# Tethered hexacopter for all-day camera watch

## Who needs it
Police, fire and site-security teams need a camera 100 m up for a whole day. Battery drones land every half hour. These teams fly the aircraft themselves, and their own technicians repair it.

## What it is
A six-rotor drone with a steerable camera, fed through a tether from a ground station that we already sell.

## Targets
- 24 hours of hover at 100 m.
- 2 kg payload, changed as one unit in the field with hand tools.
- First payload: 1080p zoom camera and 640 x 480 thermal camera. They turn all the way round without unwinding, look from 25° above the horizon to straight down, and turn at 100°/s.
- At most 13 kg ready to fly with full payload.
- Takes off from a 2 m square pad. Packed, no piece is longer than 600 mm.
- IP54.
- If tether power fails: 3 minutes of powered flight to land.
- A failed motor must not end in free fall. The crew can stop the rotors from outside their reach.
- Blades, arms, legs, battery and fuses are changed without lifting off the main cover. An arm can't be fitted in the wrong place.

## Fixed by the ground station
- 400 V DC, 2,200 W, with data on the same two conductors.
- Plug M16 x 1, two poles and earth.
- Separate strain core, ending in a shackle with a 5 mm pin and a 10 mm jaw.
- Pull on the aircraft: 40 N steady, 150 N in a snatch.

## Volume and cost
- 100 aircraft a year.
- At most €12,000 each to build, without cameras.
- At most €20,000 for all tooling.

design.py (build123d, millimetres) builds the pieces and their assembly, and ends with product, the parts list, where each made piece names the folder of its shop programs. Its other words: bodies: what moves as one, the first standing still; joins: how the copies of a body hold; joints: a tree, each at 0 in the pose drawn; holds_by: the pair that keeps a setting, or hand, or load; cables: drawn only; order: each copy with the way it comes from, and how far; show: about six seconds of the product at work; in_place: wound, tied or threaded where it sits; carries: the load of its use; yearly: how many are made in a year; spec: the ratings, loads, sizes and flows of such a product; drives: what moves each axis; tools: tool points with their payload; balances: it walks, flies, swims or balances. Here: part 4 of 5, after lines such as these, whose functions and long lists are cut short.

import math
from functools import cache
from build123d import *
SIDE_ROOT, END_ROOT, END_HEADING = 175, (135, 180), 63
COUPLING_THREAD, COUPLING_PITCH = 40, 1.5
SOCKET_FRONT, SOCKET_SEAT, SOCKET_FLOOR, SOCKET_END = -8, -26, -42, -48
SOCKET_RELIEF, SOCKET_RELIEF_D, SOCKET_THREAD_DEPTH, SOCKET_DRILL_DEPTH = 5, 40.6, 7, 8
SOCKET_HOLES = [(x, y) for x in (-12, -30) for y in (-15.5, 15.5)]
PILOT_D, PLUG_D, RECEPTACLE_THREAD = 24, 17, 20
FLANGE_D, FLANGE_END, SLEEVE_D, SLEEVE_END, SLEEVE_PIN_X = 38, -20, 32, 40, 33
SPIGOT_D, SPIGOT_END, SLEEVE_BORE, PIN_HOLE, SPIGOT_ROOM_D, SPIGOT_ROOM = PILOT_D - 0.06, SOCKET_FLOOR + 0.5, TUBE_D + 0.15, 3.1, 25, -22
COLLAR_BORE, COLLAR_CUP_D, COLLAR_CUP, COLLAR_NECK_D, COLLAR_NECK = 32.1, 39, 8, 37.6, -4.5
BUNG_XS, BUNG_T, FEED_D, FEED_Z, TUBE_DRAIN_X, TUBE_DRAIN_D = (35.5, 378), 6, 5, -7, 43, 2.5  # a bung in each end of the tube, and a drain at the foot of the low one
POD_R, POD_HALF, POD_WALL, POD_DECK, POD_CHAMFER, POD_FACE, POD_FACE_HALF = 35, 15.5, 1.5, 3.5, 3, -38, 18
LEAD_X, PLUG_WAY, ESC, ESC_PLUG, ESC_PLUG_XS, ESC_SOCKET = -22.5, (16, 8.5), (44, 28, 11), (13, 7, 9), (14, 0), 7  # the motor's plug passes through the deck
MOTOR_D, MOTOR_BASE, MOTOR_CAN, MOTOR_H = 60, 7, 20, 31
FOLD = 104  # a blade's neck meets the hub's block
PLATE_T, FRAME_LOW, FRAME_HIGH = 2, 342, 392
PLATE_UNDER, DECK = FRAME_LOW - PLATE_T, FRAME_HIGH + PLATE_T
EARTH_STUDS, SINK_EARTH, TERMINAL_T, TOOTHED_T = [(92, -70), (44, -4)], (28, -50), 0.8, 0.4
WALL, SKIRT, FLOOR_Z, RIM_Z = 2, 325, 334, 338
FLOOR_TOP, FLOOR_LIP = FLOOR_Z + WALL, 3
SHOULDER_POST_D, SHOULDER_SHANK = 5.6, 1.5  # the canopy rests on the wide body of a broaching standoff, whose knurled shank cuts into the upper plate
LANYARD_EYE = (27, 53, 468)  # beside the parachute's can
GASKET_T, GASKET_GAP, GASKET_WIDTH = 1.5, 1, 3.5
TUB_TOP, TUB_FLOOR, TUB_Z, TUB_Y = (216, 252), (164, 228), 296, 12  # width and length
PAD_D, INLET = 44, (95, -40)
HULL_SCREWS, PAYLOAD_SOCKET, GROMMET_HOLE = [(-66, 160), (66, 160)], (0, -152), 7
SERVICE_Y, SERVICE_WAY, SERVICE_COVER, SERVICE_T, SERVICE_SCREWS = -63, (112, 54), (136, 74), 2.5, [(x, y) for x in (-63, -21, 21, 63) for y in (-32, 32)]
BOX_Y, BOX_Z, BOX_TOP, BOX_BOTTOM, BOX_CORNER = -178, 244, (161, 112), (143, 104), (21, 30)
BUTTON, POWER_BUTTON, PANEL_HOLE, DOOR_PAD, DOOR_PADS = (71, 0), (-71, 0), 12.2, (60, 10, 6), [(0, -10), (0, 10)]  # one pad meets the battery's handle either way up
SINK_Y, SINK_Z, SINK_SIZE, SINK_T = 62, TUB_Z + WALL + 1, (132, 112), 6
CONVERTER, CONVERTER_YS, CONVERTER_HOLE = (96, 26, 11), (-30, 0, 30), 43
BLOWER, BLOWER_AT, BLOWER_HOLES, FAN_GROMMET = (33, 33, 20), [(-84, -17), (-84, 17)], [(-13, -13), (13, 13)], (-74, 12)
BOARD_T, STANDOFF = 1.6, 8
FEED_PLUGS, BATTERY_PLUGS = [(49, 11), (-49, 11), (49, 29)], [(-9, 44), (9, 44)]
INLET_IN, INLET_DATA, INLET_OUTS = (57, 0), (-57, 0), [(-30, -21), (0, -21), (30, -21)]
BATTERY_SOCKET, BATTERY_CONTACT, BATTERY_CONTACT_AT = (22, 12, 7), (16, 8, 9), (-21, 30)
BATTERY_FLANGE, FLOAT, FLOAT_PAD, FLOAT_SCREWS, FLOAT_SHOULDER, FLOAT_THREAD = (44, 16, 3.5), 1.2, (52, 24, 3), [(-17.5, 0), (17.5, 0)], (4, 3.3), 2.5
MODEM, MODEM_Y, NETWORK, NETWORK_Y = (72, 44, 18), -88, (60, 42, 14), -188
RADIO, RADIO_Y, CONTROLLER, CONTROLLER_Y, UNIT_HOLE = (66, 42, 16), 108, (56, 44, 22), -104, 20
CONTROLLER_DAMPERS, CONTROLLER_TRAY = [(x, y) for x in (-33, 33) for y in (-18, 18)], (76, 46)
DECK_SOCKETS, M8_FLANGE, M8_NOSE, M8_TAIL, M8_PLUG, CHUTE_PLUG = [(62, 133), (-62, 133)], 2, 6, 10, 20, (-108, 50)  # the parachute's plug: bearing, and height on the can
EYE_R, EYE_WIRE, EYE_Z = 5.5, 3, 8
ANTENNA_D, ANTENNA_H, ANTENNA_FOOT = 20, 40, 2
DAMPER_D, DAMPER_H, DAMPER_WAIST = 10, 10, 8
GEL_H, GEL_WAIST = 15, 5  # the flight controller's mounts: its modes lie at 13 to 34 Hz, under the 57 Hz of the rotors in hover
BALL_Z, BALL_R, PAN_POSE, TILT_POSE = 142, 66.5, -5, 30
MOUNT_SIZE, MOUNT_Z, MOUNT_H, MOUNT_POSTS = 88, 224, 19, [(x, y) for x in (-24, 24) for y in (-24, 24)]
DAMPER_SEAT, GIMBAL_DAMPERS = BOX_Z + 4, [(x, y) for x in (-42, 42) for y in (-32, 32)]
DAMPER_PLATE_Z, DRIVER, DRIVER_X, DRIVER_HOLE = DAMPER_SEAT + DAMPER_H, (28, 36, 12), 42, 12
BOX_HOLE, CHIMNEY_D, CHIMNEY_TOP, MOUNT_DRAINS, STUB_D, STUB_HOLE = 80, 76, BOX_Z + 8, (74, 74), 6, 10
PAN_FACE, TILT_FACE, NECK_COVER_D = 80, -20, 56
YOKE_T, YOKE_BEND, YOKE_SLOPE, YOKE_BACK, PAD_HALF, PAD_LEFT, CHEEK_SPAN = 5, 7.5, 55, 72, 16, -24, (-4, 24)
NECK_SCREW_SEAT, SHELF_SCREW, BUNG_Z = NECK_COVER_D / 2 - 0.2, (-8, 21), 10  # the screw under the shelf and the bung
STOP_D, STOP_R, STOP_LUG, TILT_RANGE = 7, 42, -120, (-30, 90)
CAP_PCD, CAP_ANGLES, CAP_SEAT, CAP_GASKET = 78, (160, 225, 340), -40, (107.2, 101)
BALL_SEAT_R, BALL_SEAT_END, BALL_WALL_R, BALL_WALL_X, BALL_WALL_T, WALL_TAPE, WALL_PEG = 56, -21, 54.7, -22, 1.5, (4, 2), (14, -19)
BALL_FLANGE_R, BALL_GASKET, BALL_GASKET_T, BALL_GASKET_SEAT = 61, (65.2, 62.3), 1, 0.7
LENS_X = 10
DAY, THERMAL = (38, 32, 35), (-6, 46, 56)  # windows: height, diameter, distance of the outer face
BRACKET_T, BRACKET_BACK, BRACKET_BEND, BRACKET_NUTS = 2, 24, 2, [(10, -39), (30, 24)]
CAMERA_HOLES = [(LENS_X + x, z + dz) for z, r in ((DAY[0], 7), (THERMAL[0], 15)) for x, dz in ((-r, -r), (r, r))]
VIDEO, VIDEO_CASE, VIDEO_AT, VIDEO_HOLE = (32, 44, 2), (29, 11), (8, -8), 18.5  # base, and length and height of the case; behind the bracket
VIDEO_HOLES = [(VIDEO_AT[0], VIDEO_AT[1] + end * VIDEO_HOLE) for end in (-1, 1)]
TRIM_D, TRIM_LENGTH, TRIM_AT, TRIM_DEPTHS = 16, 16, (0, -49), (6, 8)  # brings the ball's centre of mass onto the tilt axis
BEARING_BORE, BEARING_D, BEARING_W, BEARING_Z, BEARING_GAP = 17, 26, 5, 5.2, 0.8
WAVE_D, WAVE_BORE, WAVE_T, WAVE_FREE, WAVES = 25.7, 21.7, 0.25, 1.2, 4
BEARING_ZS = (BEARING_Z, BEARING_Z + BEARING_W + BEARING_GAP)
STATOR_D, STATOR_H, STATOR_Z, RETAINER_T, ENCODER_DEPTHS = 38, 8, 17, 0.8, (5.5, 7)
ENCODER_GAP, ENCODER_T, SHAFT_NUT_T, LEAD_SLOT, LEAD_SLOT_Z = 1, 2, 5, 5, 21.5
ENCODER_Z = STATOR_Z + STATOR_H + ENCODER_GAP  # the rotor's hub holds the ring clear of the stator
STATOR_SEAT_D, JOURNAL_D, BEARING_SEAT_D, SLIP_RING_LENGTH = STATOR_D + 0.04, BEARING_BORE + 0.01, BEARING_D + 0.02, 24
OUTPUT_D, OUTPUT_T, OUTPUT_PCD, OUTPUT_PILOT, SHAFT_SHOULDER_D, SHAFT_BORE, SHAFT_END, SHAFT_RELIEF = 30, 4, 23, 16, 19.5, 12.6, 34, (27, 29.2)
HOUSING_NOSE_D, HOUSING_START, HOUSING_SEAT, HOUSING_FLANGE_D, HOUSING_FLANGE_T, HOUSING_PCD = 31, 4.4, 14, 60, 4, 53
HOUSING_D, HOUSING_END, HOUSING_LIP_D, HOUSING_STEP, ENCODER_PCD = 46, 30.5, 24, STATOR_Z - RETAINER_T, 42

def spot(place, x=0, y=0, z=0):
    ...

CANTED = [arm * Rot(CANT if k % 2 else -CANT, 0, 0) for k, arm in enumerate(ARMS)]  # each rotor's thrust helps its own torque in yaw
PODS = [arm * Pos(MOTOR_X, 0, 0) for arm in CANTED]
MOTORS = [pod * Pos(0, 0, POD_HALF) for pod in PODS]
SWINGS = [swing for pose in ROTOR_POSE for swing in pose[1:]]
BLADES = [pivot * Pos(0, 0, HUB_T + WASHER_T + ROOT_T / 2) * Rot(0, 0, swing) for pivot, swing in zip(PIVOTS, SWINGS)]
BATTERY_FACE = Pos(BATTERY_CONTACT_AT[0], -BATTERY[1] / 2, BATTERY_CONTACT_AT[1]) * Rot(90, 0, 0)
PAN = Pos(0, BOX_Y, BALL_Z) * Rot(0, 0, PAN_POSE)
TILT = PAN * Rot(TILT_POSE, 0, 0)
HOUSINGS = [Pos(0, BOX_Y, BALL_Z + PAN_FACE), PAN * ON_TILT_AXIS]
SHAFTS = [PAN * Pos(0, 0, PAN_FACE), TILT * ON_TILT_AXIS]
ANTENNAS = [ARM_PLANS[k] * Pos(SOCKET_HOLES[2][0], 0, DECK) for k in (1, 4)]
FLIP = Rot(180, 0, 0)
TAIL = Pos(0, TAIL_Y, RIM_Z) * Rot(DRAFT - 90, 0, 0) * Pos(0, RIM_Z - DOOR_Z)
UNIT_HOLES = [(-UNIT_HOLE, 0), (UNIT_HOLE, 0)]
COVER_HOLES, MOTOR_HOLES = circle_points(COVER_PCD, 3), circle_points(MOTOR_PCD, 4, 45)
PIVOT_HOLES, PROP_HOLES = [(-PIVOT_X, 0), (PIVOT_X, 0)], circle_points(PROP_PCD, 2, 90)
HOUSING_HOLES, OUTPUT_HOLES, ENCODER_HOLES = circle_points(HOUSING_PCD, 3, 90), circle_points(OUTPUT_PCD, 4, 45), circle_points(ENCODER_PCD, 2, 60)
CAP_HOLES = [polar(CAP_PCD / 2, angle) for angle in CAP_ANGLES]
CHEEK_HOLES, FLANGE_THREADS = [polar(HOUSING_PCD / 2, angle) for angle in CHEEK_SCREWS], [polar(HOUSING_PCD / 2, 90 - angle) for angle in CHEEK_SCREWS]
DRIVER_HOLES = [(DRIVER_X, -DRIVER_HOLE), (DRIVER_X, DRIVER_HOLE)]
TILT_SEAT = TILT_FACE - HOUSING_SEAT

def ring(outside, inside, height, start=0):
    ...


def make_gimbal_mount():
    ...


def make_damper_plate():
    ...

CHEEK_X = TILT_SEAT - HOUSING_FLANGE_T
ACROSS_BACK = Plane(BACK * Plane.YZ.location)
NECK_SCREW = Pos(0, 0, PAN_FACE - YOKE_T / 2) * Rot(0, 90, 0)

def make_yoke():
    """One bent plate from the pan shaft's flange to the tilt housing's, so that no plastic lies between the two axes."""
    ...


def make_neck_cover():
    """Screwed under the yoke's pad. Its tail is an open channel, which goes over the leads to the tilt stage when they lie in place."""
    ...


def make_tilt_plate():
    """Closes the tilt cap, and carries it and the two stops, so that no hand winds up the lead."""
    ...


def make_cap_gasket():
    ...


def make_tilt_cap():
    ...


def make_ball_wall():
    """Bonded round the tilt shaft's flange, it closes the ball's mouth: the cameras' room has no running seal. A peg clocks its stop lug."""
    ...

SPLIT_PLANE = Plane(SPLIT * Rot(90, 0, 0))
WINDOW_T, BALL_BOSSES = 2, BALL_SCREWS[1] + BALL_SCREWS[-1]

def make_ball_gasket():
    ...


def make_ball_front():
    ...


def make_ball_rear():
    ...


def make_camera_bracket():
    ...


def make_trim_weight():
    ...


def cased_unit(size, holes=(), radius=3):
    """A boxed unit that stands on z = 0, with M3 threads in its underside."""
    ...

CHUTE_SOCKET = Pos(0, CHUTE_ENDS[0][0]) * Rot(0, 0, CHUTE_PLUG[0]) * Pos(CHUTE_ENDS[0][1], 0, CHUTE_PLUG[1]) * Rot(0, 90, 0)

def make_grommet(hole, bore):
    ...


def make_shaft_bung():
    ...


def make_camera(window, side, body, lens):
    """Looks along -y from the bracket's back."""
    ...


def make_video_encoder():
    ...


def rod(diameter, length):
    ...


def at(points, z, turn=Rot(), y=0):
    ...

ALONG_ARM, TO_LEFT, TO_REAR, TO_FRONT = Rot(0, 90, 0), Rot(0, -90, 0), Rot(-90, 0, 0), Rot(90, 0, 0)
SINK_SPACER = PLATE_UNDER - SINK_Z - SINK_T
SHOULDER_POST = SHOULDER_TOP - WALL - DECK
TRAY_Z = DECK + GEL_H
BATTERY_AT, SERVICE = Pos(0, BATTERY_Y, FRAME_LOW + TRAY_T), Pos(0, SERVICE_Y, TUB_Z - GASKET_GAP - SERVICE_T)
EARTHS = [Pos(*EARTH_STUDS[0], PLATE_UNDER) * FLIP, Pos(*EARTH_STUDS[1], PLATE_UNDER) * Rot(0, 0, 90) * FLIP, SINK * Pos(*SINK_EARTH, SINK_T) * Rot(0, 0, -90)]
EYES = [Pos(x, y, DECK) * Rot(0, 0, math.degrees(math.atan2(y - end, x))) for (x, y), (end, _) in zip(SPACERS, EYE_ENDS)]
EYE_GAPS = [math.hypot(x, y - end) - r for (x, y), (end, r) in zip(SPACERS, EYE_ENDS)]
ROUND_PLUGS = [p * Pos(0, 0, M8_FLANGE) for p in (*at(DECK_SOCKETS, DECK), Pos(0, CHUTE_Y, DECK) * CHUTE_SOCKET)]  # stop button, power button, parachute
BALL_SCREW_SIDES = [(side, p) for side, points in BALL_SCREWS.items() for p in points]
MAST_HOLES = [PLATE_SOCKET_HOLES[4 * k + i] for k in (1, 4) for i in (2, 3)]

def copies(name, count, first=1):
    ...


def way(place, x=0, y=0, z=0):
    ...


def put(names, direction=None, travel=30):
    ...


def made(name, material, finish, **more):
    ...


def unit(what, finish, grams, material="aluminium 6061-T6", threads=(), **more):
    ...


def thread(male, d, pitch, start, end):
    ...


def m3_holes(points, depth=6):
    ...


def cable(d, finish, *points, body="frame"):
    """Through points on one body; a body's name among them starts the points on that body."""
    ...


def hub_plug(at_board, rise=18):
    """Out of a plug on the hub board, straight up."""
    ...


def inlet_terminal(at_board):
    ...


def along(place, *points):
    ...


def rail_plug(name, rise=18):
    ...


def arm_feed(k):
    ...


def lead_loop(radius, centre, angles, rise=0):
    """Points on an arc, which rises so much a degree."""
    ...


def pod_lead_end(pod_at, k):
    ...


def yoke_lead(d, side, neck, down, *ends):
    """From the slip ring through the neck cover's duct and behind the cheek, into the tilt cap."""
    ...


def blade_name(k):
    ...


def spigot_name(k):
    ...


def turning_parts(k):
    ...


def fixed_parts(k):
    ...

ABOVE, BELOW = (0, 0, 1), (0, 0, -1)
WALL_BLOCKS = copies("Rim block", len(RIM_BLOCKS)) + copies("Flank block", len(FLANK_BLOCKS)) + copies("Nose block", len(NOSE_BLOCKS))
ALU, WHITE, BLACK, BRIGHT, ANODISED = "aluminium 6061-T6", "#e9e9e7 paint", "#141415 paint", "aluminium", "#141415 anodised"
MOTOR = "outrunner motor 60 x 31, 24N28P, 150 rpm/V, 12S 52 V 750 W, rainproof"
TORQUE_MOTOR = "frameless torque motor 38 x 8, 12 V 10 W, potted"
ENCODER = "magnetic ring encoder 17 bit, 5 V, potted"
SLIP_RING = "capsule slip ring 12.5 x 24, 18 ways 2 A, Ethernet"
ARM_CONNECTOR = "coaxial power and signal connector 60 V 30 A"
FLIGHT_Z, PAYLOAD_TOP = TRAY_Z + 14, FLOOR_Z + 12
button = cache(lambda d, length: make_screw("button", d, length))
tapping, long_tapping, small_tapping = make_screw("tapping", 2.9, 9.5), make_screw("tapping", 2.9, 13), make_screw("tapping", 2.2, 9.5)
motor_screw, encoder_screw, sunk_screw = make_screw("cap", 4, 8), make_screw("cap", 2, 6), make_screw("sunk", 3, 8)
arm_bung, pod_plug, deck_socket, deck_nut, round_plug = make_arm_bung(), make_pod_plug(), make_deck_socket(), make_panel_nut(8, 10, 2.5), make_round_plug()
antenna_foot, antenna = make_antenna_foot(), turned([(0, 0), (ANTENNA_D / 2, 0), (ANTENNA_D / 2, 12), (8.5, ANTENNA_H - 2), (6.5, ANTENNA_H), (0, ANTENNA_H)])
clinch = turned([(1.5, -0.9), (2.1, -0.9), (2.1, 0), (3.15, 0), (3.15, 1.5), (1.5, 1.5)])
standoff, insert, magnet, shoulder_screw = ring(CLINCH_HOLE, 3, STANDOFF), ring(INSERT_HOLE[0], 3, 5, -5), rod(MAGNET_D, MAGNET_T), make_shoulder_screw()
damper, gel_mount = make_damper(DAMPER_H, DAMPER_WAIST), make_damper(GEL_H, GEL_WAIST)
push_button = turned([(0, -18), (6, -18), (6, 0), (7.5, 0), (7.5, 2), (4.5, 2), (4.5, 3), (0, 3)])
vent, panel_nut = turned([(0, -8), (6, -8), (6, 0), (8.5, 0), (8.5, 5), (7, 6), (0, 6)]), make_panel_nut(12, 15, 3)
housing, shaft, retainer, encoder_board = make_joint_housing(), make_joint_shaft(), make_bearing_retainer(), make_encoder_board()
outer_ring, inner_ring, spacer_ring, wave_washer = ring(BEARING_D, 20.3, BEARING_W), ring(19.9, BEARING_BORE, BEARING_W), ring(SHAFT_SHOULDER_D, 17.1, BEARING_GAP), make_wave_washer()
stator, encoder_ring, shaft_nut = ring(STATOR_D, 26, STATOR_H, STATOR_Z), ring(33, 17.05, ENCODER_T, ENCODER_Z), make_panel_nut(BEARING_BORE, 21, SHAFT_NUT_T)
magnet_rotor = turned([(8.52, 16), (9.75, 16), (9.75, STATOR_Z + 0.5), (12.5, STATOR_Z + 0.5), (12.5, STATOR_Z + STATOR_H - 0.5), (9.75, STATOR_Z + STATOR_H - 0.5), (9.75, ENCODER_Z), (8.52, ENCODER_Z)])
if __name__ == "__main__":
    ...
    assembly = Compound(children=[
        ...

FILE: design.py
        *[p * button(3, 6) for p in at(CONTROLLER_DAMPERS, TRAY_Z + PLATE_T, y=CONTROLLER_Y)],  # Controller tray screw
        Pos(0, CONTROLLER_Y, TRAY_Z + PLATE_T) * cased_unit(CONTROLLER, UNIT_HOLES),  # Flight controller-1
        *[p * button(3, 6) for p in at(UNIT_HOLES, TRAY_Z, FLIP, CONTROLLER_Y)],  # Controller screw
        *[p * antenna_foot for p in ANTENNAS],  # Antenna foot
        *[p * Pos(0, 0, ANTENNA_FOOT) * antenna for p in ANTENNAS],  # Antenna
        *[p * button(3, 10) for p in at(MAST_HOLES, DECK + ANTENNA_FOOT)],  # Antenna screw
        TAIL * Pos(BUTTON) * push_button,  # Stop button-1
        TAIL * Pos(POWER_BUTTON) * push_button,  # Power button-1
        *[p * deck_socket for p in at(DECK_SOCKETS, DECK)],  # Deck socket
        *[p * deck_nut for p in at(DECK_SOCKETS, FRAME_HIGH, FLIP)],  # Deck nut
        *[p * round_plug for p in ROUND_PLUGS],  # Round plug
        SERVICE * FLIP * vent,  # Vent-1
        *[p * panel_nut for p in [TAIL * q for q in at((BUTTON, POWER_BUTTON), -WALL, FLIP)] + [SERVICE * Pos(0, 0, SERVICE_T), Pos(*PAYLOAD_SOCKET, FLOOR_TOP)]],  # Panel nut
        Pos(0, BOX_Y) * make_gimbal_mount(),  # Gimbal mount-1
        Pos(0, BOX_Y, DAMPER_PLATE_Z) * make_damper_plate(),  # Damper plate-1
        *[p * damper for p in at(GIMBAL_DAMPERS, DAMPER_SEAT, y=BOX_Y)],  # Gimbal damper
        *[p * sunk_screw for p in at(GIMBAL_DAMPERS, BOX_Z, FLIP, BOX_Y)],  # Damper foot screw
        *[p * button(3, 6) for p in at(GIMBAL_DAMPERS, DAMPER_PLATE_Z + PLATE_T, y=BOX_Y)],  # Damper head screw
        *[p * tapping for p in at(MOUNT_POSTS, DAMPER_PLATE_Z + PLATE_T, y=BOX_Y)],  # Mount screw
        Pos(DRIVER_X, BOX_Y, DAMPER_PLATE_Z + PLATE_T) * cased_unit(DRIVER, [(0, y) for _, y in DRIVER_HOLES]),  # Gimbal controller-1
        *[p * button(3, 6) for p in at(DRIVER_HOLES, DAMPER_PLATE_Z, FLIP, BOX_Y)],  # Gimbal controller screw
        *[p * housing for p in HOUSINGS],  # Joint housing
        *[p * shaft for p in SHAFTS],  # Joint shaft
        *[p * Pos(0, 0, z) * outer_ring for p in HOUSINGS for z in BEARING_ZS],  # Bearing outer ring
        *[p * Pos(0, 0, z) * inner_ring for p in SHAFTS for z in BEARING_ZS],  # Bearing inner ring
        *[p * Pos(0, 0, BEARING_Z + BEARING_W) * spacer_ring for p in SHAFTS],  # Bearing spacer
        *[p * Pos(0, 0, BEARING_Z + BEARING_W + (BEARING_GAP - WAVE_FREE) / 2) * wave_washer for p in HOUSINGS],  # Wave washer
        *[p * Pos(0, 0, STATOR_Z - RETAINER_T) * retainer for p in HOUSINGS],  # Bearing retainer
        *[p * stator for p in HOUSINGS],  # Gimbal stator
        *[p * magnet_rotor for p in SHAFTS],  # Gimbal rotor
        *[p * encoder_ring for p in SHAFTS],  # Encoder ring
        *[p * Pos(0, 0, ENCODER_Z + ENCODER_T) * shaft_nut for p in SHAFTS],  # Shaft nut
        *[p * encoder_board for p in HOUSINGS],  # Encoder board
        *[p * q * encoder_screw for p in HOUSINGS for q in at(ENCODER_HOLES, HOUSING_END + BOARD_T)],  # Encoder screw
        *[p * q * long_tapping for p in HOUSINGS for q in at(HOUSING_HOLES, HOUSING_SEAT + HOUSING_FLANGE_T)],  # Housing screw
        *[SHAFTS[0] * p * button(3, 8) for p in at(OUTPUT_HOLES, -YOKE_T, FLIP)],  # Pad screw
        *[SHAFTS[1] * p * button(3, 6) for p in at(OUTPUT_HOLES, -BRACKET_T, FLIP)],  # Output screw
        SHAFTS[1] * Pos(0, 0, BUNG_Z) * make_shaft_bung(),  # Shaft bung-1
        SHAFTS[0] * Pos(0, 0, SHAFT_END - SLIP_RING_LENGTH) * rod(SHAFT_BORE - 0.1, SLIP_RING_LENGTH),  # Slip ring body-1
        HOUSINGS[0] * Pos(0, 0, SHAFT_END + 0.1) * rod(STUB_D, 8),  # Slip ring stub-1
        Pos(0, BOX_Y, DAMPER_PLATE_Z) * make_grommet(STUB_HOLE, STUB_D - 0.2),  # Stub grommet-1
        PAN * make_yoke(),  # Yoke-1
        PAN * make_neck_cover(),  # Neck cover-1
        PAN * NECK_SCREW * Pos(0, 0, NECK_SCREW_SEAT) * button(2.5, 16),  # Neck screw-1
        PAN * Pos(*SHELF_SCREW, PAN_FACE - YOKE_T - WALL) * FLIP * button(2.5, 6),  # Shelf screw-1
        PAN * make_tilt_plate(),  # Tilt plate-1
        PAN * make_tilt_cap(),  # Tilt cap-1
        PAN * ACROSS_BACK.offset(TILT_SEAT - GASKET_T).location * make_cap_gasket(),  # Cap gasket-1
        *[PAN * Pos(CHEEK_X - YOKE_T, y, z) * TO_LEFT * button(3, 10) for y, z in CHEEK_HOLES],  # Yoke screw
        *[PAN * Pos(CAP_SEAT - 2.5, y, z) * TO_LEFT * small_tapping for y, z in CAP_HOLES],  # Cap screw
        TILT * make_camera_bracket(),  # Camera bracket-1
        TILT * make_ball_wall(),  # Ball wall-1
        TILT * Pos(BALL_WALL_X, 0, 0) * TO_LEFT * ring(2 * (BALL_WALL_R + WALL_TAPE[1]), 2 * BALL_WALL_R, WALL_TAPE[0]),  # Wall seal-1
        TILT * make_camera(DAY, 26, 46, 24),  # Day camera-1
        TILT * make_camera(THERMAL, 44, 42, 40),  # Thermal camera-1
        *[TILT * Pos(x, BRACKET_BACK + BRACKET_T, z) * TO_REAR * button(3, 6) for x, z in CAMERA_HOLES],  # Camera screw
        TILT * Pos(LENS_X, 0, THERMAL[0] - 22) * FLIP * cased_unit((22, 22, 6)),  # Inertial sensor-1
        *[TILT * Pos(x, BRACKET_BACK, z) * TO_FRONT * clinch for x, z in BRACKET_NUTS],  # Bracket nut
        *[TILT * Pos(x, BRACKET_BACK, z) * TO_REAR * standoff for x, z in VIDEO_HOLES],  # Video standoff
        TILT * Pos(VIDEO_AT[0], BRACKET_BACK + STANDOFF, VIDEO_AT[1]) * TO_REAR * make_video_encoder(),  # Video encoder-1
        *[TILT * Pos(x, BRACKET_BACK + STANDOFF + VIDEO[2], z) * TO_REAR * button(3, 6) for x, z in VIDEO_HOLES],  # Video screw
        TILT * Pos(TRIM_AT[0], BRACKET_BACK, TRIM_AT[1]) * TO_REAR * make_trim_weight(),  # Trim weight-1
        TILT * Pos(TRIM_AT[0], BRACKET_BACK + BRACKET_T, TRIM_AT[1]) * TO_REAR * button(3, 6),  # Trim screw-1
        TILT * make_ball_rear(),  # Ball rear-1
        *[TILT * Pos(x, BRACKET_BACK + BRACKET_T + 3, z) * TO_REAR * button(3, 8) for x, z in BRACKET_NUTS],  # Ball rear screw
        TILT * make_ball_front(),  # Ball front-1
        TILT * SPLIT_PLANE.offset(BALL_GASKET_SEAT - BALL_GASKET_T).location * make_ball_gasket(),  # Ball gasket-1
        *[TILT * SPLIT_PLANE.location * Pos(*p, 2.5 * side) * Rot(90 - 90 * side, 0, 0) * small_tapping for side, p in BALL_SCREW_SIDES],  # Ball screw
        TILT * Pos(LENS_X, -DAY[2], DAY[0]) * TO_REAR * rod(DAY[1] - 0.4, WINDOW_T),  # Day window-1
        TILT * Pos(LENS_X, -THERMAL[2], THERMAL[0]) * TO_REAR * rod(THERMAL[1] - 0.4, WINDOW_T),  # Thermal window-1
    ])

product = {
    "name": "Tethered surveillance hexacopter",
    "yearly": 100,
    "pieces": {
        **{k: v for name in ("Hatch", "Right cowl", "Left cowl", "Hull", "Nose floor", "Belly box", "Service cover", "Gimbal mount", "Neck cover", "Tilt cap", "Ball front", "Ball rear", "Shroud")
           for k, v in made(name, "PA12", WHITE).items()},
        **made("Canopy", "ASA", WHITE), **made("Bezel", "ASA", WHITE), **made("Battery door", ALU, WHITE), **made("Pivot bush", "stainless steel 303", "stainless steel"),
        **{k: v for name in ("Battery tray", "Antenna foot", "Tilt plate", "Ball wall", "Rim block", "Flank block", "Nose block", "Door sill", "Hatch rim") for k, v in made(name, "PA12", "#303032 plastic").items()},
        **{k: v for name in ("Lower plate", "Upper plate", "Clockwise spigot", "Anticlockwise spigot", "Pod", "Pod cover", "Hub", "Hub cap", "Leg block", "Leg socket", "Tether post", "Controller tray", "Damper plate")
           for k, v in made(name, ALU, ANODISED).items()},
        **made("Arm socket", ALU, ANODISED, threads=[thread(False, COUPLING_THREAD, COUPLING_PITCH, (SOCKET_FRONT, 0, 0), (SOCKET_SEAT + SOCKET_RELIEF, 0, 0))]),
        **made("Collar", ALU, ANODISED, threads=[thread(True, COUPLING_THREAD, COUPLING_PITCH, (FLANGE_END, 0, 0), (COLLAR_NECK, 0, 0))]),
        **made("Leg column", ALU, BRIGHT), **made("Joint housing", ALU, BRIGHT), **made("Bearing retainer", ALU, BRIGHT),
        **made("Joint shaft", "aluminium 7075-T6", BRIGHT, threads=[thread(True, BEARING_BORE, 1, (0, 0, SHAFT_END), (0, 0, SHAFT_RELIEF[1]))]),
        **made("Heat sink", "aluminium 6063-T6", BRIGHT), **made("Camera bracket", "aluminium 5052-H32", BRIGHT), **made("Yoke", "aluminium 5052-H32", WHITE),
        **made("Trim weight", "brass C360", "brass"), **made("Foot", "rubber EPDM", "black rubber"), **made("Shell gasket", "foam", "#a8a8a6 foam"),
        **{k: v for name in ("Sink gasket", "Door gasket", "Service gasket", "Box gasket", "Cap gasket", "Ball gasket", "Collar seal", "Leg seal", "Arm bung") for k, v in made(name, "foam", "black foam").items()},
        **made("Hub board", "FR4", "green"), **made("Inlet board", "FR4", "green"),
        "Arm tube": unit("carbon tube 28 x 26 x 400, cross-drilled, with a drain hole", "#38383a plastic", 52, "carbon fibre"),
        "Leg tube": unit("carbon tube 16 x 14 x 330, cross-drilled", "#18181a plastic", 24, "carbon fibre"),
        "Clockwise blade": unit("folding propeller blade 22 x 7 in, clockwise", "#2c2c2e plastic", 22, "carbon fibre"),
        "Anticlockwise blade": unit("folding propeller blade 22 x 7 in, anticlockwise", "#2c2c2e plastic", 22, "carbon fibre"),
        "Motor base": unit(MOTOR, BRIGHT, 36, threads=[thread(False, 4, 0.7, (x, y, 0), (x, y, 5.5)) for x, y in MOTOR_HOLES]),
        "Motor windings": unit(MOTOR, "copper", 98, "copper"),
        "Motor bearing": unit(MOTOR, "steel", 4, "bearing steel 100Cr6"),
        "Motor can": unit(MOTOR, BLACK, 48, "mild steel S235"),
        "Motor bell": unit(MOTOR, BRIGHT, 30, threads=[thread(False, 3, 0.5, (x, y, MOTOR_H), (x, y, MOTOR_H - 7)) for x, y in PROP_HOLES]),
        "Speed controller": unit("potted brushless speed controller 75 V 25 A, sensorless, opto-isolated input, coasting without regenerative braking, short-circuit protected, sealed IP67", BLACK, 28),
        "Arm receptacle": unit(ARM_CONNECTOR + ", receptacle M20 x 1", "black plastic", 12, "PBT-GF30", [thread(True, RECEPTACLE_THREAD, 1, (SOCKET_END, 0, 0), (SOCKET_FLOOR, 0, 0))]),
        "Arm plug": unit(ARM_CONNECTOR + ", plug with a potted back, IP67", "black plastic", 8, "PBT-GF30"),
        "Converter": unit("potted DC-DC converter 400 V to 52 V within 2 %, 800 W, isolated, 97 % efficient, with current sharing, constant-current limit and thermal cut-out", BLACK, 95),
        "Blower": unit("blower fan 33 x 33 x 20, 12 V 4 W, IP68", "black plastic", 22, "PBT-GF30", m3_holes(BLOWER_HOLES)),
        "Battery": unit("hard-cased slide-in lithium-polymer battery 12S 44.4 V 3.3 Ah 30C, with 100 A fuse, protection, balancer, thermistor, a contact for a remote power button and a data line", "#27406e plastic", 980, "ABS"),
        "Battery socket": unit("blind-mating battery connector 60 V 100 A with four signal contacts, flange with blind brass inserts for a floating mount", "black plastic", 10, "PBT-GF30",
                               [thread(False, 3, 0.5, (x, y, BATTERY_FLANGE[2]), (x, y, BATTERY_FLANGE[2] - FLOAT_THREAD - 0.5)) for x, y in FLOAT_SCREWS]),
        "Float screw": unit("low-head shoulder screw 4 x 3.3, M3", "stainless steel", 1.3, "stainless steel 303", [thread(True, 3, 0.5, (0, 0, 0), (0, 0, -FLOAT_THREAD))]),
        "Door pad": unit("self-adhesive sponge rubber pad 60 x 10 x 6", "black foam", 1, "foam"),
        "Earth terminal": unit("ring terminal M3 for 1.5 mm2", "tin", 0.6, "copper"),
        "Toothed washer": unit("toothed lock washer DIN 6797 A 3.2", "stainless steel", 0.06, "stainless spring steel 301"),
        "Eye bolt": unit("shouldered eye bolt M3 x 10, breaking load 3 kN", "stainless steel", 2.5, "stainless steel 316", [thread(True, 3, 0.5, (0, 0, 0), (0, 0, -10))]),
        "Feed plug": unit("sealed keyed plug 60 V 20 A, two poles and two signal contacts", "black plastic", 1.5, "PA6"),
        "Motor plug": unit("sealed keyed plug 60 V 20 A, three poles", "#d8b020 plastic", 1.5, "PA6"),
        "Blade washer": unit("nylon washer 12 x 6.1 x 0.5", "white plastic", 0.1, "PA6"),
        "Spring washer": unit("curved spring washer 11.8 x 6.4 x 0.3, 17 N at 0.7 high", "stainless steel", 0.2, "stainless spring steel 301", flexible=True),
        "Modem": unit("power-line modem 200 Mbit/s, 12 V 4 W", BRIGHT, 60, threads=m3_holes(UNIT_HOLES)),
        "Network switch": unit("Ethernet switch, 5 ports, 12 V 1 W", BLACK, 35, threads=m3_holes(UNIT_HOLES)),
        "Radio": unit("2.4 GHz emergency radio with two antennas and a stop contact with end-of-line resistor, 12 V 3 W", BLACK, 60, threads=m3_holes(UNIT_HOLES)),
        "Flight controller": unit("flight controller with three inertial units and two barometers, two supply inputs, and inputs for power monitor and stop loops, 5 V 3 W", "#c85a1e paint", 70, threads=m3_holes(UNIT_HOLES)),
        "Antenna": unit("helical satellite receiver with compass, 5 V", "black plastic", 18, "ABS"),
        "Parachute": unit("spring-launched rescue parachute for 15 kg with its own trigger, backup cell and motor-stop contact with end-of-line resistor, 5 V", "#b8281e plastic", 420, "PA6",
                          [thread(True, 8, 1, spot(CHUTE_SOCKET, z=M8_FLANGE), spot(CHUTE_SOCKET, z=M8_FLANGE + M8_NOSE))]),
        **{name: unit(f"sealed latching push button M12, 48 V 1 A, {kind}, end-of-line resistor and potted lead", finish, 8, "stainless steel 304", [thread(True, 12, 1, (0, 0, 0), (0, 0, -10))])
           for name, kind, finish in (("Stop button", "with lamp ring", "#c0281e plastic"), ("Power button", "with two poles", "stainless steel"))},
        "Deck socket": unit("panel socket M8 x 1, keyed, 60 V 3 A", "black plastic", 2.5, "PBT-GF30", [thread(True, 8, 1, (0, 0, 0), (0, 0, -M8_TAIL)), thread(True, 8, 1, (0, 0, M8_FLANGE), (0, 0, M8_FLANGE + M8_NOSE))]),
        "Deck nut": unit("panel nut M8 x 1", "black plastic", 0.3, "PA6", [thread(False, 8, 1, (0, 0, 0), (0, 0, 2.5))]),
        "Round plug": unit("screw-locking plug M8 x 1, keyed, 60 V 3 A", "black plastic", 3, "PBT-GF30", [thread(False, 8, 1, (0, 0, 0), (0, 0, M8_NOSE + 1))]),
        "Payload socket": unit("sealed hybrid socket M12 x 1, Y-coded, for Ethernet, CAN and 60 V 6 A", "black plastic", 9, "PBT-GF30", [thread(True, 12, 1, (0, 0, 0), (0, 0, 10))]),
        "Vent": unit("drain and breather plug M12 x 1 with O-ring", "#808082 plastic", 2, "PA6", [thread(True, 12, 1, (0, 0, 0), (0, 0, -8))]),
        "Panel nut": unit("panel nut M12 x 1", "#808082 plastic", 1, "PA6", [thread(False, 12, 1, (0, 0, 0), (0, 0, 3))]),
        "Tether socket": unit("sealed tether socket M16 x 1, two poles and earth, 600 V 10 A, touch-proof, with potted leads", "black plastic", 18, "PBT-GF30", [thread(True, 16, 1, (0, 0, 0), (0, 0, 12))]),
        "Socket nut": unit("panel nut M16 x 1", "black plastic", 1, "PA6", [thread(False, 16, 1, (0, 0, 0), (0, 0, 3))]),
        "Door nut": unit("sealed closed-end rivet nut M3, aluminium", BRIGHT, 0.4, threads=[thread(False, 3, 0.5, (0, 0, -3.5), (0, 0, -9.5))]),
        "Post grommet": unit("grommet 18 x 13.5", "black rubber", 1, "rubber EPDM"),
        "Shoulder washer": unit("EPDM sealing washer 7 x 3 x 1", "black rubber", 0.05, "rubber EPDM"),
        "Shoulder standoff": unit("broaching standoff M3 x 7, body 5.6, knurled shank for a 4.2 hole", "stainless steel", 1.2, "stainless steel 303", [thread(False, 3, 0.5, (0, 0, SHOULDER_POST), (0, 0, -SHOULDER_SHANK))]),
        "Cable grommet": unit("grommet 7 x 3", "black rubber", 0.3, "rubber EPDM"),
        "Stub grommet": unit("soft grommet 10 x 5.8", "black rubber", 0.4, "silicone"),
        "Shaft bung": unit("slit cable bung 13 x 6 for a 3 mm lead", "black rubber", 0.8, "silicone"),
        "Wall seal": unit("self-adhesive foam tape 4 x 2", "black foam", 0.4, "foam"),
        "Hatch seal": unit("self-adhesive very soft foam tape 4 x 4, 5 kPa at 30 % squeeze", "black foam", 1, "foam"),

        **{f"{side} cowl seal": unit("elastic polyurethane adhesive sealant, for gaps of 0.3 to 3", "#a8a8a6 rubber", 4, "rubber") for side in ("Right", "Left")},
        "Frame spacer": unit("hexagon spacer M3 x 50, aluminium", BRIGHT, 3.2, threads=[thread(False, 3, 0.5, (0, 0, z), (0, 0, z + 9)) for z in (0, FRAME_HIGH - FRAME_LOW - 9)]),
        "Sink spacer": unit("hexagon spacer M3 x 35 with stud, aluminium", BRIGHT, 2.4, threads=[thread(True, 3, 0.5, (0, 0, 0), (0, 0, -SINK_T)), thread(False, 3, 0.5, (0, 0, SINK_SPACER), (0, 0, SINK_SPACER - 9))]),
        **{name: unit(what, "#3c6ea5 rubber", 2, "silicone", [thread(False, 3, 0.5, (0, 0, z), (0, 0, z + 4.6)) for z in (0, height - 4.6)]) for name, what, height in (
            ("Controller damper", "silicone gel mount 10 x 15, 0.4 N/mm along and 0.15 N/mm across, M3 both ends", GEL_H), ("Gimbal damper", "silicone vibration mount 10 x 10, M3 both ends", DAMPER_H))},
        "Gimbal controller": unit("sealed two-axis brushless gimbal controller with CAN and Ethernet pass-through, 36 to 75 V in, 12 V 3 A out", BLACK, 20, threads=m3_holes([(0, y) for _, y in DRIVER_HOLES])),
        "Gimbal stator": unit(TORQUE_MOTOR, "copper", 30, "copper"),
        "Gimbal rotor": unit(TORQUE_MOTOR, "steel", 15, "stainless steel 430"),
        "Encoder ring": unit(ENCODER, "black plastic", 4, "stainless steel 430"),
        "Encoder board": unit(ENCODER, "green", 4, "FR4"),
        "Shaft nut": unit("thin lock nut M17 x 1", "steel", 4, "stainless steel 304", [thread(False, BEARING_BORE, 1, (0, 0, 0), (0, 0, SHAFT_NUT_T))]),
        "Bearing spacer": unit("ground shim ring 17 x 19.5 x 0.8", "steel", 0.4, "stainless steel 420"),
        "Wave washer": unit("bearing preload wave washer 25.7 x 21.7 x 0.25, 23 N at 0.8 high", "stainless steel", 0.3, "stainless spring steel 301", flexible=True),
        "Slip ring body": unit(SLIP_RING, "black plastic", 7, "PBT-GF30"),
        "Slip ring stub": unit(SLIP_RING, "black plastic", 1, "PBT-GF30"),
        **{name: unit(what, BLACK, grams, threads=[thread(False, 3, 0.5, (x, BRACKET_BACK, z), (x, BRACKET_BACK - 6, z)) for x, z in holes]) for name, what, grams, holes in (
            ("Day camera", "zoom camera 1080p with Ethernet, 12 V 4 W", 65, CAMERA_HOLES[:2]), ("Thermal camera", "thermal camera 640 x 480, 35 mm lens, digital video out, 12 V 3 W", 150, CAMERA_HOLES[2:]))},
        "Video encoder": unit("H.265 video encoder for a thermal core, with a second camera's Ethernet port, one Ethernet uplink and loop-through for supply and CAN, 12 V 2 W", BRIGHT, 30),
        "Inertial sensor": unit("gimbal inertial sensor with CAN, 12 V", "black plastic", 4, "ABS"),
        "Day window": unit("coated glass window 31.6 x 2", "#0c0e12 paint", 4, "glass"),
        "Thermal window": unit("germanium window 45.6 x 2, hard-coated", "#1c1e18 paint", 17, "glass"),
        # Screws that go into metal are set with thread locker, except those of the earth.
        # The gimbal's bearings are 6803 2RZ C3: their seals don't touch, and a pair drags about 0.002 N m under its preload.
        **{name: {"bought": standard} for standard, names in {
            "ISO7380 M2.5x6": ["Cover screw", "Shelf screw"],
            "ISO7380 M3x6": ["Floor screw", "Converter screw", "Blower screw", "Board screw", "Lower unit screw", "Upper unit screw", "Controller tray screw", "Controller screw", "Damper head screw", "Gimbal controller screw", "Output screw", "Camera screw", "Earth screw",
                             "Video screw", "Trim screw"],
            "ISO7380 M3x8": ["Canopy screw", "Lower frame screw", "Upper frame screw", "Sink screw", "Box screw", "Ball rear screw", "Tray screw", "Parachute screw", "Pad screw", "Shoulder screw"],
            "ISO7380 M3x10": ["Shroud screw", "Antenna screw", "Yoke screw"], "ISO7380 M3x12": ["Door screw"], "ISO7380 M3x20": ["Hub screw"],
            "ISO7380 M4x8": ["Post screw"], "ISO7380 M4x14": ["Pivot screw"], "ISO4762 M4x60": ["Block screw"], "STUD M3x8": ["Earth stud"], "ISO10511 M3": ["Earth nut"],
            "ISO4762 M2x6": ["Encoder screw"], "ISO4762 M4x8": ["Motor screw"], "ISO4762 M6x16": ["Leg bolt"], "ISO10642 M3x8": ["Damper foot screw"],
            "TAPPING 2.9x9.5": ["Mount screw", "Service screw"], "TAPPING 2.9x13": ["Housing screw"], "TAPPING 2.2x9.5": ["Cap screw", "Ball screw"],
            "INSERT M3x5": ["Canopy insert", "Floor insert", "Box insert"], "CLINCH M3": ["Tray nut", "Bracket nut", "Parachute nut"], "STANDOFF M3x8": ["Standoff", "Video standoff"],
            "MAGNET 10x3": ["Canopy magnet", "Hatch magnet"],
            "ISO2338 3x12": ["Key pin"], "ISO2338 3x6": ["Socket dowel"], "ISO2338 3x32": ["Sleeve pin"], "ISO2338 3x30": ["Pod pin"], "ORING 29.5x1.5": ["Arm seal"],
            "BEARING 6803": ["Bearing outer ring", "Bearing inner ring"]}.items() for name in names},
        **{name: {"bought": standard, "finish": "stainless steel"} for name, standard in (("Clamp screw", "ISO4762 M3x14"), ("Collar lock screw", "ISO7380 M3x12"), ("Leg lock screw", "ISO4762 M3x25"))},
        "Neck screw": {"bought": "ISO7380 M2.5x16", "finish": "blackened steel"},
    },
    "bodies": {
        "frame": ["Lower plate-1"],  # with the gimbal mount and the flight controller, which float a little on their dampers
        **{f"rotor {k + 1}": [f"{name}-{k + 1}" for name in ("Motor can", "Motor bell", "Hub", "Hub cap")] + copies("Blade washer", 4, 4 * k + 1)
           + [copy for name in ("Hub screw", "Pivot screw", "Pivot bush", "Spring washer") for copy in copies(name, 2, 2 * k + 1)] for k in range(6)},
        **{f"blade {k + 1}": [blade_name(k)] for k in range(12)},
        "yoke": ["Yoke-1", "Neck cover-1", "Neck screw-1", "Shelf screw-1", "Tilt plate-1", "Tilt cap-1", "Cap gasket-1", "Slip ring body-1", *copies("Yoke screw", 3), *copies("Cap screw", 3), *turning_parts(0), *fixed_parts(1)],
        "ball": ["Camera bracket-1", "Day camera-1", "Thermal camera-1", "Inertial sensor-1", "Ball rear-1", "Ball front-1", "Day window-1", "Thermal window-1", "Ball wall-1", "Wall seal-1",
                 "Ball gasket-1", "Shaft bung-1", "Video encoder-1", "Trim weight-1", "Trim screw-1", *copies("Video standoff", 2), *copies("Video screw", 2),
                 *copies("Camera screw", 4), *copies("Bracket nut", 2), *copies("Ball rear screw", 2), *copies("Ball screw", 4), *turning_parts(1)],
    },
    "joins": [
        *[[f"{a}-{n}", f"{b}-{n}", how] for n in range(1, 7) for a, b, how in (
            ("Key pin", "Arm socket", "press"), ("Arm tube", "Pod", "clamp"),
            ("Pod pin", "Pod", "glue"), ("Speed controller", "Pod cover", "glue"), ("Collar seal", "Collar", "glue"), ("Feed plug", "Speed controller", "press"), ("Motor plug", "Speed controller", "press"))],
        *[[f"Key pin-{k + 7}", f"Arm socket-{k + 1}", "press"] for k in range(6)],
        *[[f"{name}-{k + 1}", spigot_name(k), "glue"] for k in range(6) for name in ("Arm plug", "Arm tube", "Sleeve pin")],
        *[[f"Arm bung-{k + 1}", f"Arm tube-{k // 2 + 1}", "glue"] for k in range(12)],
        *[[f"Socket dowel-{k + 1}", f"Arm socket-{k // 2 + 1}", "press"] for k in range(12)],
        *[[f"Foot-{n}", f"Leg tube-{n}", "glue"] for n in range(1, 5)],
        *[[name, "Lower plate-1", "press"] for name in copies("Earth stud", 2) + copies("Tray nut", 4) + copies("Standoff", 8)],
        *[[name, "Upper plate-1", "press"] for name in copies("Parachute nut", 3) + copies("Shoulder standoff", 4)],
        *[[name, "Camera bracket-1", "press"] for name in copies("Bracket nut", 2) + copies("Video standoff", 2)],
        # the brass inserts are melted in
        *[[name, holder, "press"] for holder, names in (("Nose floor-1", copies("Box insert", 4) + copies("Floor insert", 4)), ("Hull-1", copies("Floor insert", 2, 5))) for name in names],
        *[[f"Canopy insert-{n}", holder, "press"] for n, holder in enumerate(WALL_BLOCKS + 2 * ["Door sill-1"] + 4 * ["Right cowl-1"] + 4 * ["Left cowl-1"], 1)],
        # the parachute throws the hatch off its magnets, and a lanyard keeps it; it has no joint of its own
        *[join for n in (1, 2, 3) for join in ([f"Canopy magnet-{n}", "Hatch rim-1", "glue"], [f"Hatch magnet-{n}", "Hatch-1", "glue"], [f"Hatch magnet-{n}", f"Canopy magnet-{n}", "magnet"])],
        *[join for n in (1, 2) for join in ([f"Antenna-{n}", f"Antenna foot-{n}", "glue"], [f"Gimbal stator-{n}", f"Joint housing-{n}", "glue"], [f"Gimbal rotor-{n}", f"Joint shaft-{n}", "glue"])],
        # the inner rings are pressed on; the lower outer ring is set with retaining compound, and the upper one slides under the wave washer's push
        *[[f"Bearing inner ring-{n}", f"Joint shaft-{(n + 1) // 2}", "press"] for n in range(1, 5)], *[[f"Bearing outer ring-{2 * n - 1}", f"Joint housing-{n}", "glue"] for n in (1, 2)],
        *[[name, "Canopy-1", "glue"] for name in [*WALL_BLOCKS, "Door sill-1"]],
        *[[f"Bezel-{n}", {2: "Right cowl-1", 5: "Left cowl-1"}.get(n, "Canopy-1"), "glue"] for n in range(1, 7)],
        *[[name, "Canopy-1", "crimp"] for name in copies("Door nut", 2)],
        ["Nose floor-1", "Hull-1", "glue"], ["Shell gasket-1", "Hull-1", "glue"], ["Shell gasket-1", "Nose floor-1", "glue"],
        *[[f"{side} cowl seal-1", name, "glue"] for side in ("Right", "Left") for name in (f"{side} cowl-1", "Canopy-1")],
        ["Hatch rim-1", "Canopy-1", "glue"], ["Hatch seal-1", "Hatch rim-1", "glue"], *[[name, "Battery door-1", "glue"] for name in copies("Door pad", 2)],
        ["Service gasket-1", "Service cover-1", "glue"], ["Box gasket-1", "Belly box-1", "glue"], ["Cap gasket-1", "Tilt plate-1", "glue"],
        ["Ball wall-1", "Joint shaft-2", "glue"], ["Wall seal-1", "Ball wall-1", "glue"], ["Ball gasket-1", "Ball front-1", "glue"], ["Shaft bung-1", "Joint shaft-2", "press"],
        ["Slip ring body-1", "Joint shaft-1", "glue"], ["Slip ring stub-1", "Stub grommet-1", "press"],  # the stub floats in its grommet, and pulls out of it
        ["Inertial sensor-1", "Thermal camera-1", "glue"], ["Day window-1", "Ball front-1", "glue"], ["Thermal window-1", "Ball front-1", "glue"],
    ],
    "joints": [
        *[{"name": f"rotor {k + 1}", "type": "hinge", "on": "frame", "moves": f"rotor {k + 1}", "at": spot(MOTORS[k], z=12), "axis": way(MOTORS[k], z=1)} for k in range(6)],
        # each blade is kept by the drag of its nylon washers, which a spring washer presses on it
        *[{"name": f"fold {k + 1}", "type": "hinge", "on": f"rotor {k // 2 + 1}", "moves": f"blade {k + 1}", "at": spot(BLADES[k]), "axis": way(BLADES[k], z=1),
           "range": [-FOLD - SWINGS[k], FOLD - SWINGS[k]], "holds_by": [f"Blade washer-{2 * k + 2}", blade_name(k)]} for k in range(12)],
        {"name": "pan", "type": "hinge", "on": "frame", "moves": "yoke", "at": spot(HOUSINGS[0], z=BEARING_Z + BEARING_W), "axis": ABOVE},
        {"name": "tilt", "type": "hinge", "on": "yoke", "moves": "ball", "at": spot(HOUSINGS[1], z=BEARING_Z + BEARING_W), "axis": way(PAN, x=1), "range": [end - TILT_POSE for end in TILT_RANGE]},
    ],
    "drives": [
        *[{"joint": f"rotor {n}", "by": [f"Motor windings-{n}", f"Motor can-{n}"], "rated": 0.7, "peak": 1.3, "speed": 4600 * 6} for n in range(1, 7)],
        *[{"joint": name, "by": [f"Gimbal stator-{n}", f"Gimbal rotor-{n}"], "rated": 0.07, "peak": 0.2, "speed": 120} for n, name in ((1, "pan"), (2, "tilt"))],
    ],
    # The payload is the belly box with all that it holds: it is changed as one, by four screws into the nose floor's lugs and one plug.
    "tools": [{"on": "Nose floor-1", "at": (0, BOX_Y, FLOOR_Z), "payload_kg": 2}],
    "balances": True,  # it flies
    # Rails and leads; none of them is shown outside. Plugs for different voltages differ in series or number of poles.
    #   400 V, 5.5 A: tether socket -> inlet board (a 3.15 A fuse, choke and capacitor a branch, behind the service cover) -> three converters; Y1 capacitors couple its data out to the modem.
    #   52 V bus, 46 A: converters -> hub board, where a diode clamps it. At its lowest, 51 V, it lies 1.5 V above the battery at its fullest.
    #   44 to 49.5 V, 100 A: safety battery -> its socket -> two leads -> shunts and ideal diode -> bus, for landing when the tether fails, and for peaks beyond the converters' current limit. The power button switches it.
    #   Charger, 48.7 V (4.06 V a cell), 1 A: off unless the flight controller asks and the pack's thermistor reads 5 to 45 C; the controller ends the charge at C/20 or after 3 hours.
    #   Drives, 90 A: bus -> six arm plugs -> feed plug -> speed controller in each pod -> motor plug -> motor (5 A in hover, 15 A peak; no brake, no encoder); they return through the main switch on the hub board.
    #   Payload, switched with the drives, 2 A self-resetting electronic fuse of its own: payload socket -> gimbal controller -> 12 V for pan motor and encoder, and through the slip ring tilt motor, encoder, video encoder, cameras and inertial sensor.
    #     The same socket carries CAN from the flight controller (pan and tilt demands, heading) and one Ethernet link to the switch, on which the video encoder in the ball sends both cameras' pictures.
    #   12 V, four regulators with a self-resetting electronic fuse each: one for each blower, one for modem and switch, one for the radio.
    #   5 V, two 2 A regulators with a self-resetting electronic fuse each, one on the bus and one on the battery: flight controller's two inputs -> satellite receivers. Either carries the whole 0.9 A. The parachute has its own cell.
    #   The flight controller's six motor signals go through the hub board to the arm plugs. It reads bus voltage, battery voltage and current, the charger and the pack's data line there.
    #     It lands when the bus has lain on the battery (under 50.3 V, with the battery giving current) for 3 s; a shorter peak is no alarm.
    #   Stop: the stop button, the power button's second pole, the radio's stop contact (the pilot's, from outside the rotors) and the parachute's contact each open the main switch, without the flight controller.
    #     Each of the four loops has 47 k across its contact and latching plugs. The controller reads each as sound, broken or stopped, and the state of the main switch; it doesn't arm unless all are sound,
    #     and reports a loop that breaks in flight. The ring in the stop button is lit while the drives are live.
    #   Earth: tether socket -> stud 1 -> lower plate -> stud 2 -> bonding lead -> heat sink -> converter cases. Each terminal lies on a toothed washer and a bare land.
    "cables": [
        *[arm_feed(k) for k in range(6)],
        # both leads of a speed controller lie in loops, so that its plugs come out of the pod with the cover
        *[cable(FEED_D, "black rubber", *along(arm, (SPIGOT_ROOM, 0, 0), (-10, 0, 0), *[(x, 0, FEED_Z) for x in (20, BUNG_XS[0], BUNG_XS[1] - 10, BUNG_XS[1] + 3)]),
                *along(pod_at, (-42, 0, -6.5), (-33.5, -2.5, -4.5), (-26, -7.5, -2), *lead_loop(18, (-4, -4, -1), range(240, 361, 15))),
                pod_lead_end(pod_at, 0)) for arm, pod_at in zip(CANTED, PODS)],
        *[cable(4, "black rubber", *along(pod_at, (LEAD_X, -5, POD_HALF), (-23, -4, 13), (-25.5, 1, 6), (-26.5, 4.5, 4), (-26.5, 9, 2.5), *lead_loop(13.5, (-13.5, 6, -1), range(135, -1, -15), 1 / 60)),
                pod_lead_end(pod_at, 1)) for pod_at in PODS],
        # the tether socket's leads lie in loops, so that the hull can hang 100 low while they are connected
        cable(4, "orange rubber", (*INLET, TUB_Z + 12), (*INLET, 316), (87, -30, 324), (80, -6, 320), (72, 1, 314), (62, -10, 311), (64, -44, 310), (72, -62, 313), (72, -72, 321), (65, -73, 326), inlet_terminal(INLET_IN)),
        cable(2.5, "#9db82a rubber", (INLET[0] + 4, INLET[1], TUB_Z + 12), (99, -38, 322), (94, -24, 329), (91, 6, 328), (85, 16, 322), (87, 4, 319), (89, -14, 327), (91, -36, 334), (92, -48, 337), spot(EARTHS[0], 0, -14, TOOTHED_T + 2)),
        cable(2.5, "#9db82a rubber", spot(EARTHS[1], 0, -14, TOOTHED_T + 2), (23, -2, 336), (12, 6, 329), (4, 11, 317), (7, 12, 309), spot(EARTHS[2], 0, -14, TOOTHED_T + 2)),
        *[cable(3, "orange rubber", inlet_terminal(out), (out[0], -42, 322), (x, -20, 321), (x, SINK_Y + y - 28, 326), (x, SINK_Y + y - 10, 324), (x, SINK_Y + y, SINK_Z + SINK_T + CONVERTER[2]))
          for out, y, x in zip(INLET_OUTS, CONVERTER_YS, (-30, -16, 20))],
        *[cable(5, "red rubber", (x, SINK_Y + y, SINK_Z + SINK_T + CONVERTER[2]), (x + 14 * side, SINK_Y + y - 2, 326), (66 * side, (SINK_Y + y + rise) / 2, 328), (82 * side, rise, 342), (83 * side, plug[1], 366),
                (66 * side, plug[1] - 2, 384), *reversed(hub_plug(plug)))
          for x, y, side, rise, plug in zip((28, -28, 28), CONVERTER_YS, (1, -1, 1), (24, 36, 46), FEED_PLUGS)],
        *[cable(5, "red rubber", spot(BATTERY_AT * BATTERY_FACE, x, 0, BATTERY_SOCKET[2]), *bend, *reversed(hub_plug(plug, 6)))
          for x, plug, bend in ((6, BATTERY_PLUGS[1], [(-19, 31, 380), (-12, 12, 384), (5, 7, 389), (19, 18, 389), (21, 31, 382), (11, 42, 364)]),
                                (-1, BATTERY_PLUGS[0], [(-27, 43, 378), (-39, 13, 381), (-23, -8, 381), (4, 2, 384), (4, 31, 380), (-5, 40, 368)]))],
        cable(2.5, "grey rubber", spot(BATTERY_AT * BATTERY_FACE, -7, 0, BATTERY_SOCKET[2]), (-30, 44, 375), (-37, 35, 371), *reversed(rail_plug("pack", 12))),
        # each button's lead lies in a loop over the battery, long enough to be plugged with the canopy 140 up; fixed leads go on from the deck
        *[cable(3, finish, spot(TAIL, *button_at, -18), *[(side * x, y, z) for x, y, z in (
            (71, 178, 366), (70, 167, 372), (65, 162, 387), (50, 168, 402), (28, 171, 408), (16, 159, 415), (23, 142, 427), (43, 134, 432), (54, 133, 428), (61, 133, 420))], spot(plug, z=M8_PLUG))
          for finish, button_at, side, plug in (("red rubber", BUTTON, 1, ROUND_PLUGS[0]), ("grey rubber", POWER_BUTTON, -1, ROUND_PLUGS[1]))],
        cable(2.5, "red rubber", (*DECK_SOCKETS[0], DECK - M8_TAIL), (62, 132, 376), (63, 120, 364), (64, 66, 360), (60, 46, 366), (47, 36, 373), *reversed(rail_plug("stop"))),
        cable(2.5, "grey rubber", (*DECK_SOCKETS[1], DECK - M8_TAIL), (-62, 132, 376), (-63, 120, 363), (-67, 67, 363), (-64, 45, 373), (-56, 35, 373), *reversed(rail_plug("power"))),
        # the parachute's contact and its data line share one plug, which is undone through the hatch before the can is lifted
        cable(2.5, "red rubber", *rail_plug("parachute"), (-56, 23, 377), (-67, 24, 389), (-74, 18, 400), (-71, -20, 417), (-60, -68, 431), (-46, -99, 440), (-35, -102, 443), (-27, -97, 444),
              *along(ROUND_PLUGS[2], (0, -1.5, M8_PLUG + 3), (0, -1.5, M8_PLUG))),
        cable(3, "black rubber", *rail_plug("fans"), (-44, -30, 376), (-66, -26, 372), (-74, -23, 345), (-75, -12, 326), (-74, 8, 314), (*FAN_GROMMET, 305), (*FAN_GROMMET, 299), (*FAN_GROMMET, 295), (*FAN_GROMMET, 292),
              (-74, 19, 287), (-74, 28.5, 287)),
        cable(1.5, "black rubber", (-72, 31, 294), (-72, 36, 294.8), (-76, 66, 294.8), (-77, 72, 294.8), (-77, 76, 294)),
        cable(3, "grey rubber", *rail_plug("network"), (-19, -46, 375), (-22, -62, 371), (-22, -74, FRAME_LOW + MODEM[2])),
        cable(3, "grey rubber", inlet_terminal(INLET_DATA), (-68, -69, 328), (-78, -56, 331), (-80, -46, 343), (-70, -52, 358), (-52, -76, 355), (-MODEM[0] / 2, -84, 352)),
        cable(4, "blue rubber", (20, MODEM_Y - MODEM[1] / 2, 351), (20, -140, 352), (20, NETWORK_Y + NETWORK[1] / 2, 349)),
        cable(3, "grey rubber", *rail_plug("payload"), (-13, -56, 378), (-6, -118, 372), (0, -146, 362), (*PAYLOAD_SOCKET, PAYLOAD_TOP)),
        cable(3, "blue rubber", (-20, NETWORK_Y + NETWORK[1] / 2, 350), (-19, -158, 352), (-13, -152, 359), (-5, -152, 357), (-3.5, PAYLOAD_SOCKET[1], PAYLOAD_TOP)),
        cable(2, "grey rubber", (10, CONTROLLER_Y - CONTROLLER[1] / 2, FLIGHT_Z), (10, -138, 420), (7, -151, 400), (4, -152, 365), (3.5, PAYLOAD_SOCKET[1], PAYLOAD_TOP)),
        # the payload's lead is long enough to be unplugged with the belly box 80 down
        cable(5, "grey rubber", (*PAYLOAD_SOCKET, FLOOR_Z - 12), (-3, -152, 310), (-20, -158, 298), (-38, -178, 294), (-26, -202, 294), (8, -206, 294), (34, -192, 290), (DRIVER_X, -178, 281),
              (DRIVER_X, -176, DAMPER_PLATE_Z + PLATE_T + DRIVER[2])),
        cable(4, "grey rubber", *rail_plug("monitor"), (8, -43, 377), (15, -59, 383), (18, -67, 393), (18, -69, 406), (16, -75, 416), (16, CONTROLLER_Y + CONTROLLER[1] / 2, FLIGHT_Z)),
        cable(3, "grey rubber", *rail_plug("flight"), (14, -52, 376), (23, -61, 385), (26, -66, 400), (25, -69, 412), (24, -76, FLIGHT_Z - 1), (24, CONTROLLER_Y + CONTROLLER[1] / 2, FLIGHT_Z)),
        cable(3, "blue rubber", (0, NETWORK_Y, FRAME_LOW + NETWORK[2]), (0, -184, 372), (0, -160, 402), (0, -140, 420), (0, CONTROLLER_Y - CONTROLLER[1] / 2, FLIGHT_Z)),
        cable(3, "grey rubber", *rail_plug("radio"), (-5, -31, 379), (12, -28, 384), (44, -28, 384), (67, -32, 386), (73, -24, 397), (62, 14, 403), (42, 50, 403), (26, 74, 403), (22, RADIO_Y - RADIO[1] / 2, 402)),
        cable(2.5, "grey rubber", (-22, RADIO_Y - RADIO[1] / 2, 402), (-28, 72, 403), (-44, 42, 404), (-56, 4, 405), (-50, -34, 409), (-32, -60, 420), (-25, -72, 425), (-24, CONTROLLER_Y + CONTROLLER[1] / 2, FLIGHT_Z + 4)),
        *[cable(2.5, "black rubber", (side * (SIDE_ROOT + SOCKET_HOLES[2][0] - ANTENNA_D / 2), 0, 400), (side * 116, -2, 400), (side * 84, -50, 410), (side * 48, -100, FLIGHT_Z), (side * CONTROLLER[0] / 2, CONTROLLER_Y, FLIGHT_Z))
          for side in (-1, 1)],
        cable(2.5, "grey rubber", (14, -96, TRAY_Z + PLATE_T + CONTROLLER[2]), (12, -98, 438), (5, -104, 442), (-6, -108, 443), (-17, -105, 444), (-21, -97, 444), *along(ROUND_PLUGS[2], (0, 1.5, M8_PLUG + 3), (0, 1.5, M8_PLUG))),
        *[cable(3, "yellow fabric", *along(eye, (-gap, 0, 56), (-gap / 2, 0, 50), (-gap / 8, 0, 32), (0, 0, EYE_Z + EYE_R + EYE_WIRE / 2))) for eye, gap in zip(EYES, EYE_GAPS)],
        # the lanyard lies in folds behind the parachute, and lets the hatch fly 400 clear of it
        cable(1.5, "yellow fabric", *along(Pos(LANYARD_EYE), (1.5, 0, 3.5), (5.5, 0.5, 0)), (30, 62, 458), (4, 70, 450), (-42, 70, 446), (-52, 74, 441), (-40, 76, 436), (40, 76, 436), (52, 78, 431), (40, 78, 426), (-36, 78, 424), (-46, 76, 419), (-34, 72, 415),
              (30, 72, 414), (46, 70, 411), spot(EYES[3], EYE_R, EYE_WIRE / 2, EYE_Z)),
        cable(3, "grey rubber", (DRIVER_X - DRIVER[0] / 2, BOX_Y - 14, 267), (16, BOX_Y - 19, 268), (4, BOX_Y - 27, 264),
              *along(HOUSINGS[0], (0, -29, 34), (0, -27.5, 27), (0, -23.5, LEAD_SLOT_Z + 2), (0, -STATOR_D / 2, LEAD_SLOT_Z + 1.8))),
        cable(3, "grey rubber", (DRIVER_X - DRIVER[0] / 2, BOX_Y + 12, 267), (16, BOX_Y + 12, 269), (0, BOX_Y + 17, 264), *along(HOUSINGS[0], (-3, 18, 35), (-3, 18, HOUSING_END + BOARD_T))),
        cable(3, "grey rubber", (DRIVER_X - DRIVER[0] / 2, BOX_Y, 268), (19, BOX_Y, 273), (9, BOX_Y, 277), (1, BOX_Y, 272), spot(HOUSINGS[0], z=SHAFT_END + 8)),
        # seven cores to tilt motor and encoder; eight to the ball, for supply, one Ethernet link and the sensor's CAN
        yoke_lead(2.7, 1, [(-0.5, -0.5, 81.5), (-4, -1, 74.5), (-9, 1, 71), (-14.5, 6, 71), (-17, 12.5, 72.5)],
                  [(-17, 0.5, 70), (-19, 8, 70), (-24.5, 13.5, 68.5), (-31.5, 15.5, 63.5), (-35.5, 14.5, 56.5), (-36.5, 14, 48), (-36, 16, 39.5), (-37.5, 23, 31.5), (-42, 26, 26)],
                  *along(PAN, (-48, 32, -7.5), (-54, 26.5, -3.5), (-56.5, 20.5, 3.5), (-55.5, 15.5, 9.5), (-52.1, 11, 14))),
        yoke_lead(3, -1, [(0, -4, 80.5), (-3.5, -4.5, 73.5), (-10.5, -2.5, 69.5), (-17, 3.5, 70), (-20, 12.5, 73)],
                  [(-21, 0, 70), (-23.5, 5, 69), (-29, 9, 66), (-33.5, 10.5, 61.5), (-36, 11, 55.5), (-36, 11, 48), (-36, 12.5, 39.5), (-37, 18.5, 29.5), (-40.5, 24.5, 22)],
                  *along(PAN, (-48.5, 27, -15.5), (-56.5, 19.5, -16), (-61, 9, -9), (-59, 4, -4.5), (-53.5, 1, -1.5), (-44, 0, 0)), "ball",
                  *along(TILT, (-37, 0, 0), (-29, 0, 0), (-22, -0.5, -1.5), (-16.5, -0.5, -6), (-14, 0, -13), (-15, 4, -27), (-16.5, 13.5, -36.5), (-15.5, 25.5, -39), (-11, 34.5, -34.5), (-6, 38, -28), (-2, 39, -22.5))),
        cable(2, "grey rubber", *along(PAN, (-52.1, -12, 12), (-56, -16, 10), (-55, -25, 4), (-49, -27.5, 0), (-44, -24, 0), (-43.3, -STATOR_D / 2, 0)), body="yoke"),
        # day camera, thermal camera and inertial sensor each reach the video encoder round an edge of the bracket
        cable(2.5, "grey rubber", *along(TILT, (-3, 8, 38), (-9, 10, 38), (-15, 17, 37), (-17, 26, 34), (-13, 35, 26), (-5, 39, 16), (-3, 39, 6.5)), body="ball"),
        cable(2.5, "grey rubber", *along(TILT, (32, 12, -8), (37, 14, -8), (42, 22, -8), (41, 31, -8), (33, 38, -8), (24, 39, -8)), body="ball"),
        cable(2, "grey rubber", *along(TILT, (21, 0, -31), (27, 2, -32), (33, 11, -34), (35, 24, -36), (30, 34, -34), (21, 38, -28), (19, 39, -22.5)), body="ball"),
    ],
    "order": [
        put("Lower plate-1"), put(copies("Earth stud", 2) + copies("Standoff", 4, 5), ABOVE), put(copies("Tray nut", 4) + copies("Standoff", 4), BELOW),
        put("Tether post-1", BELOW), put(copies("Post screw", 4), ABOVE),
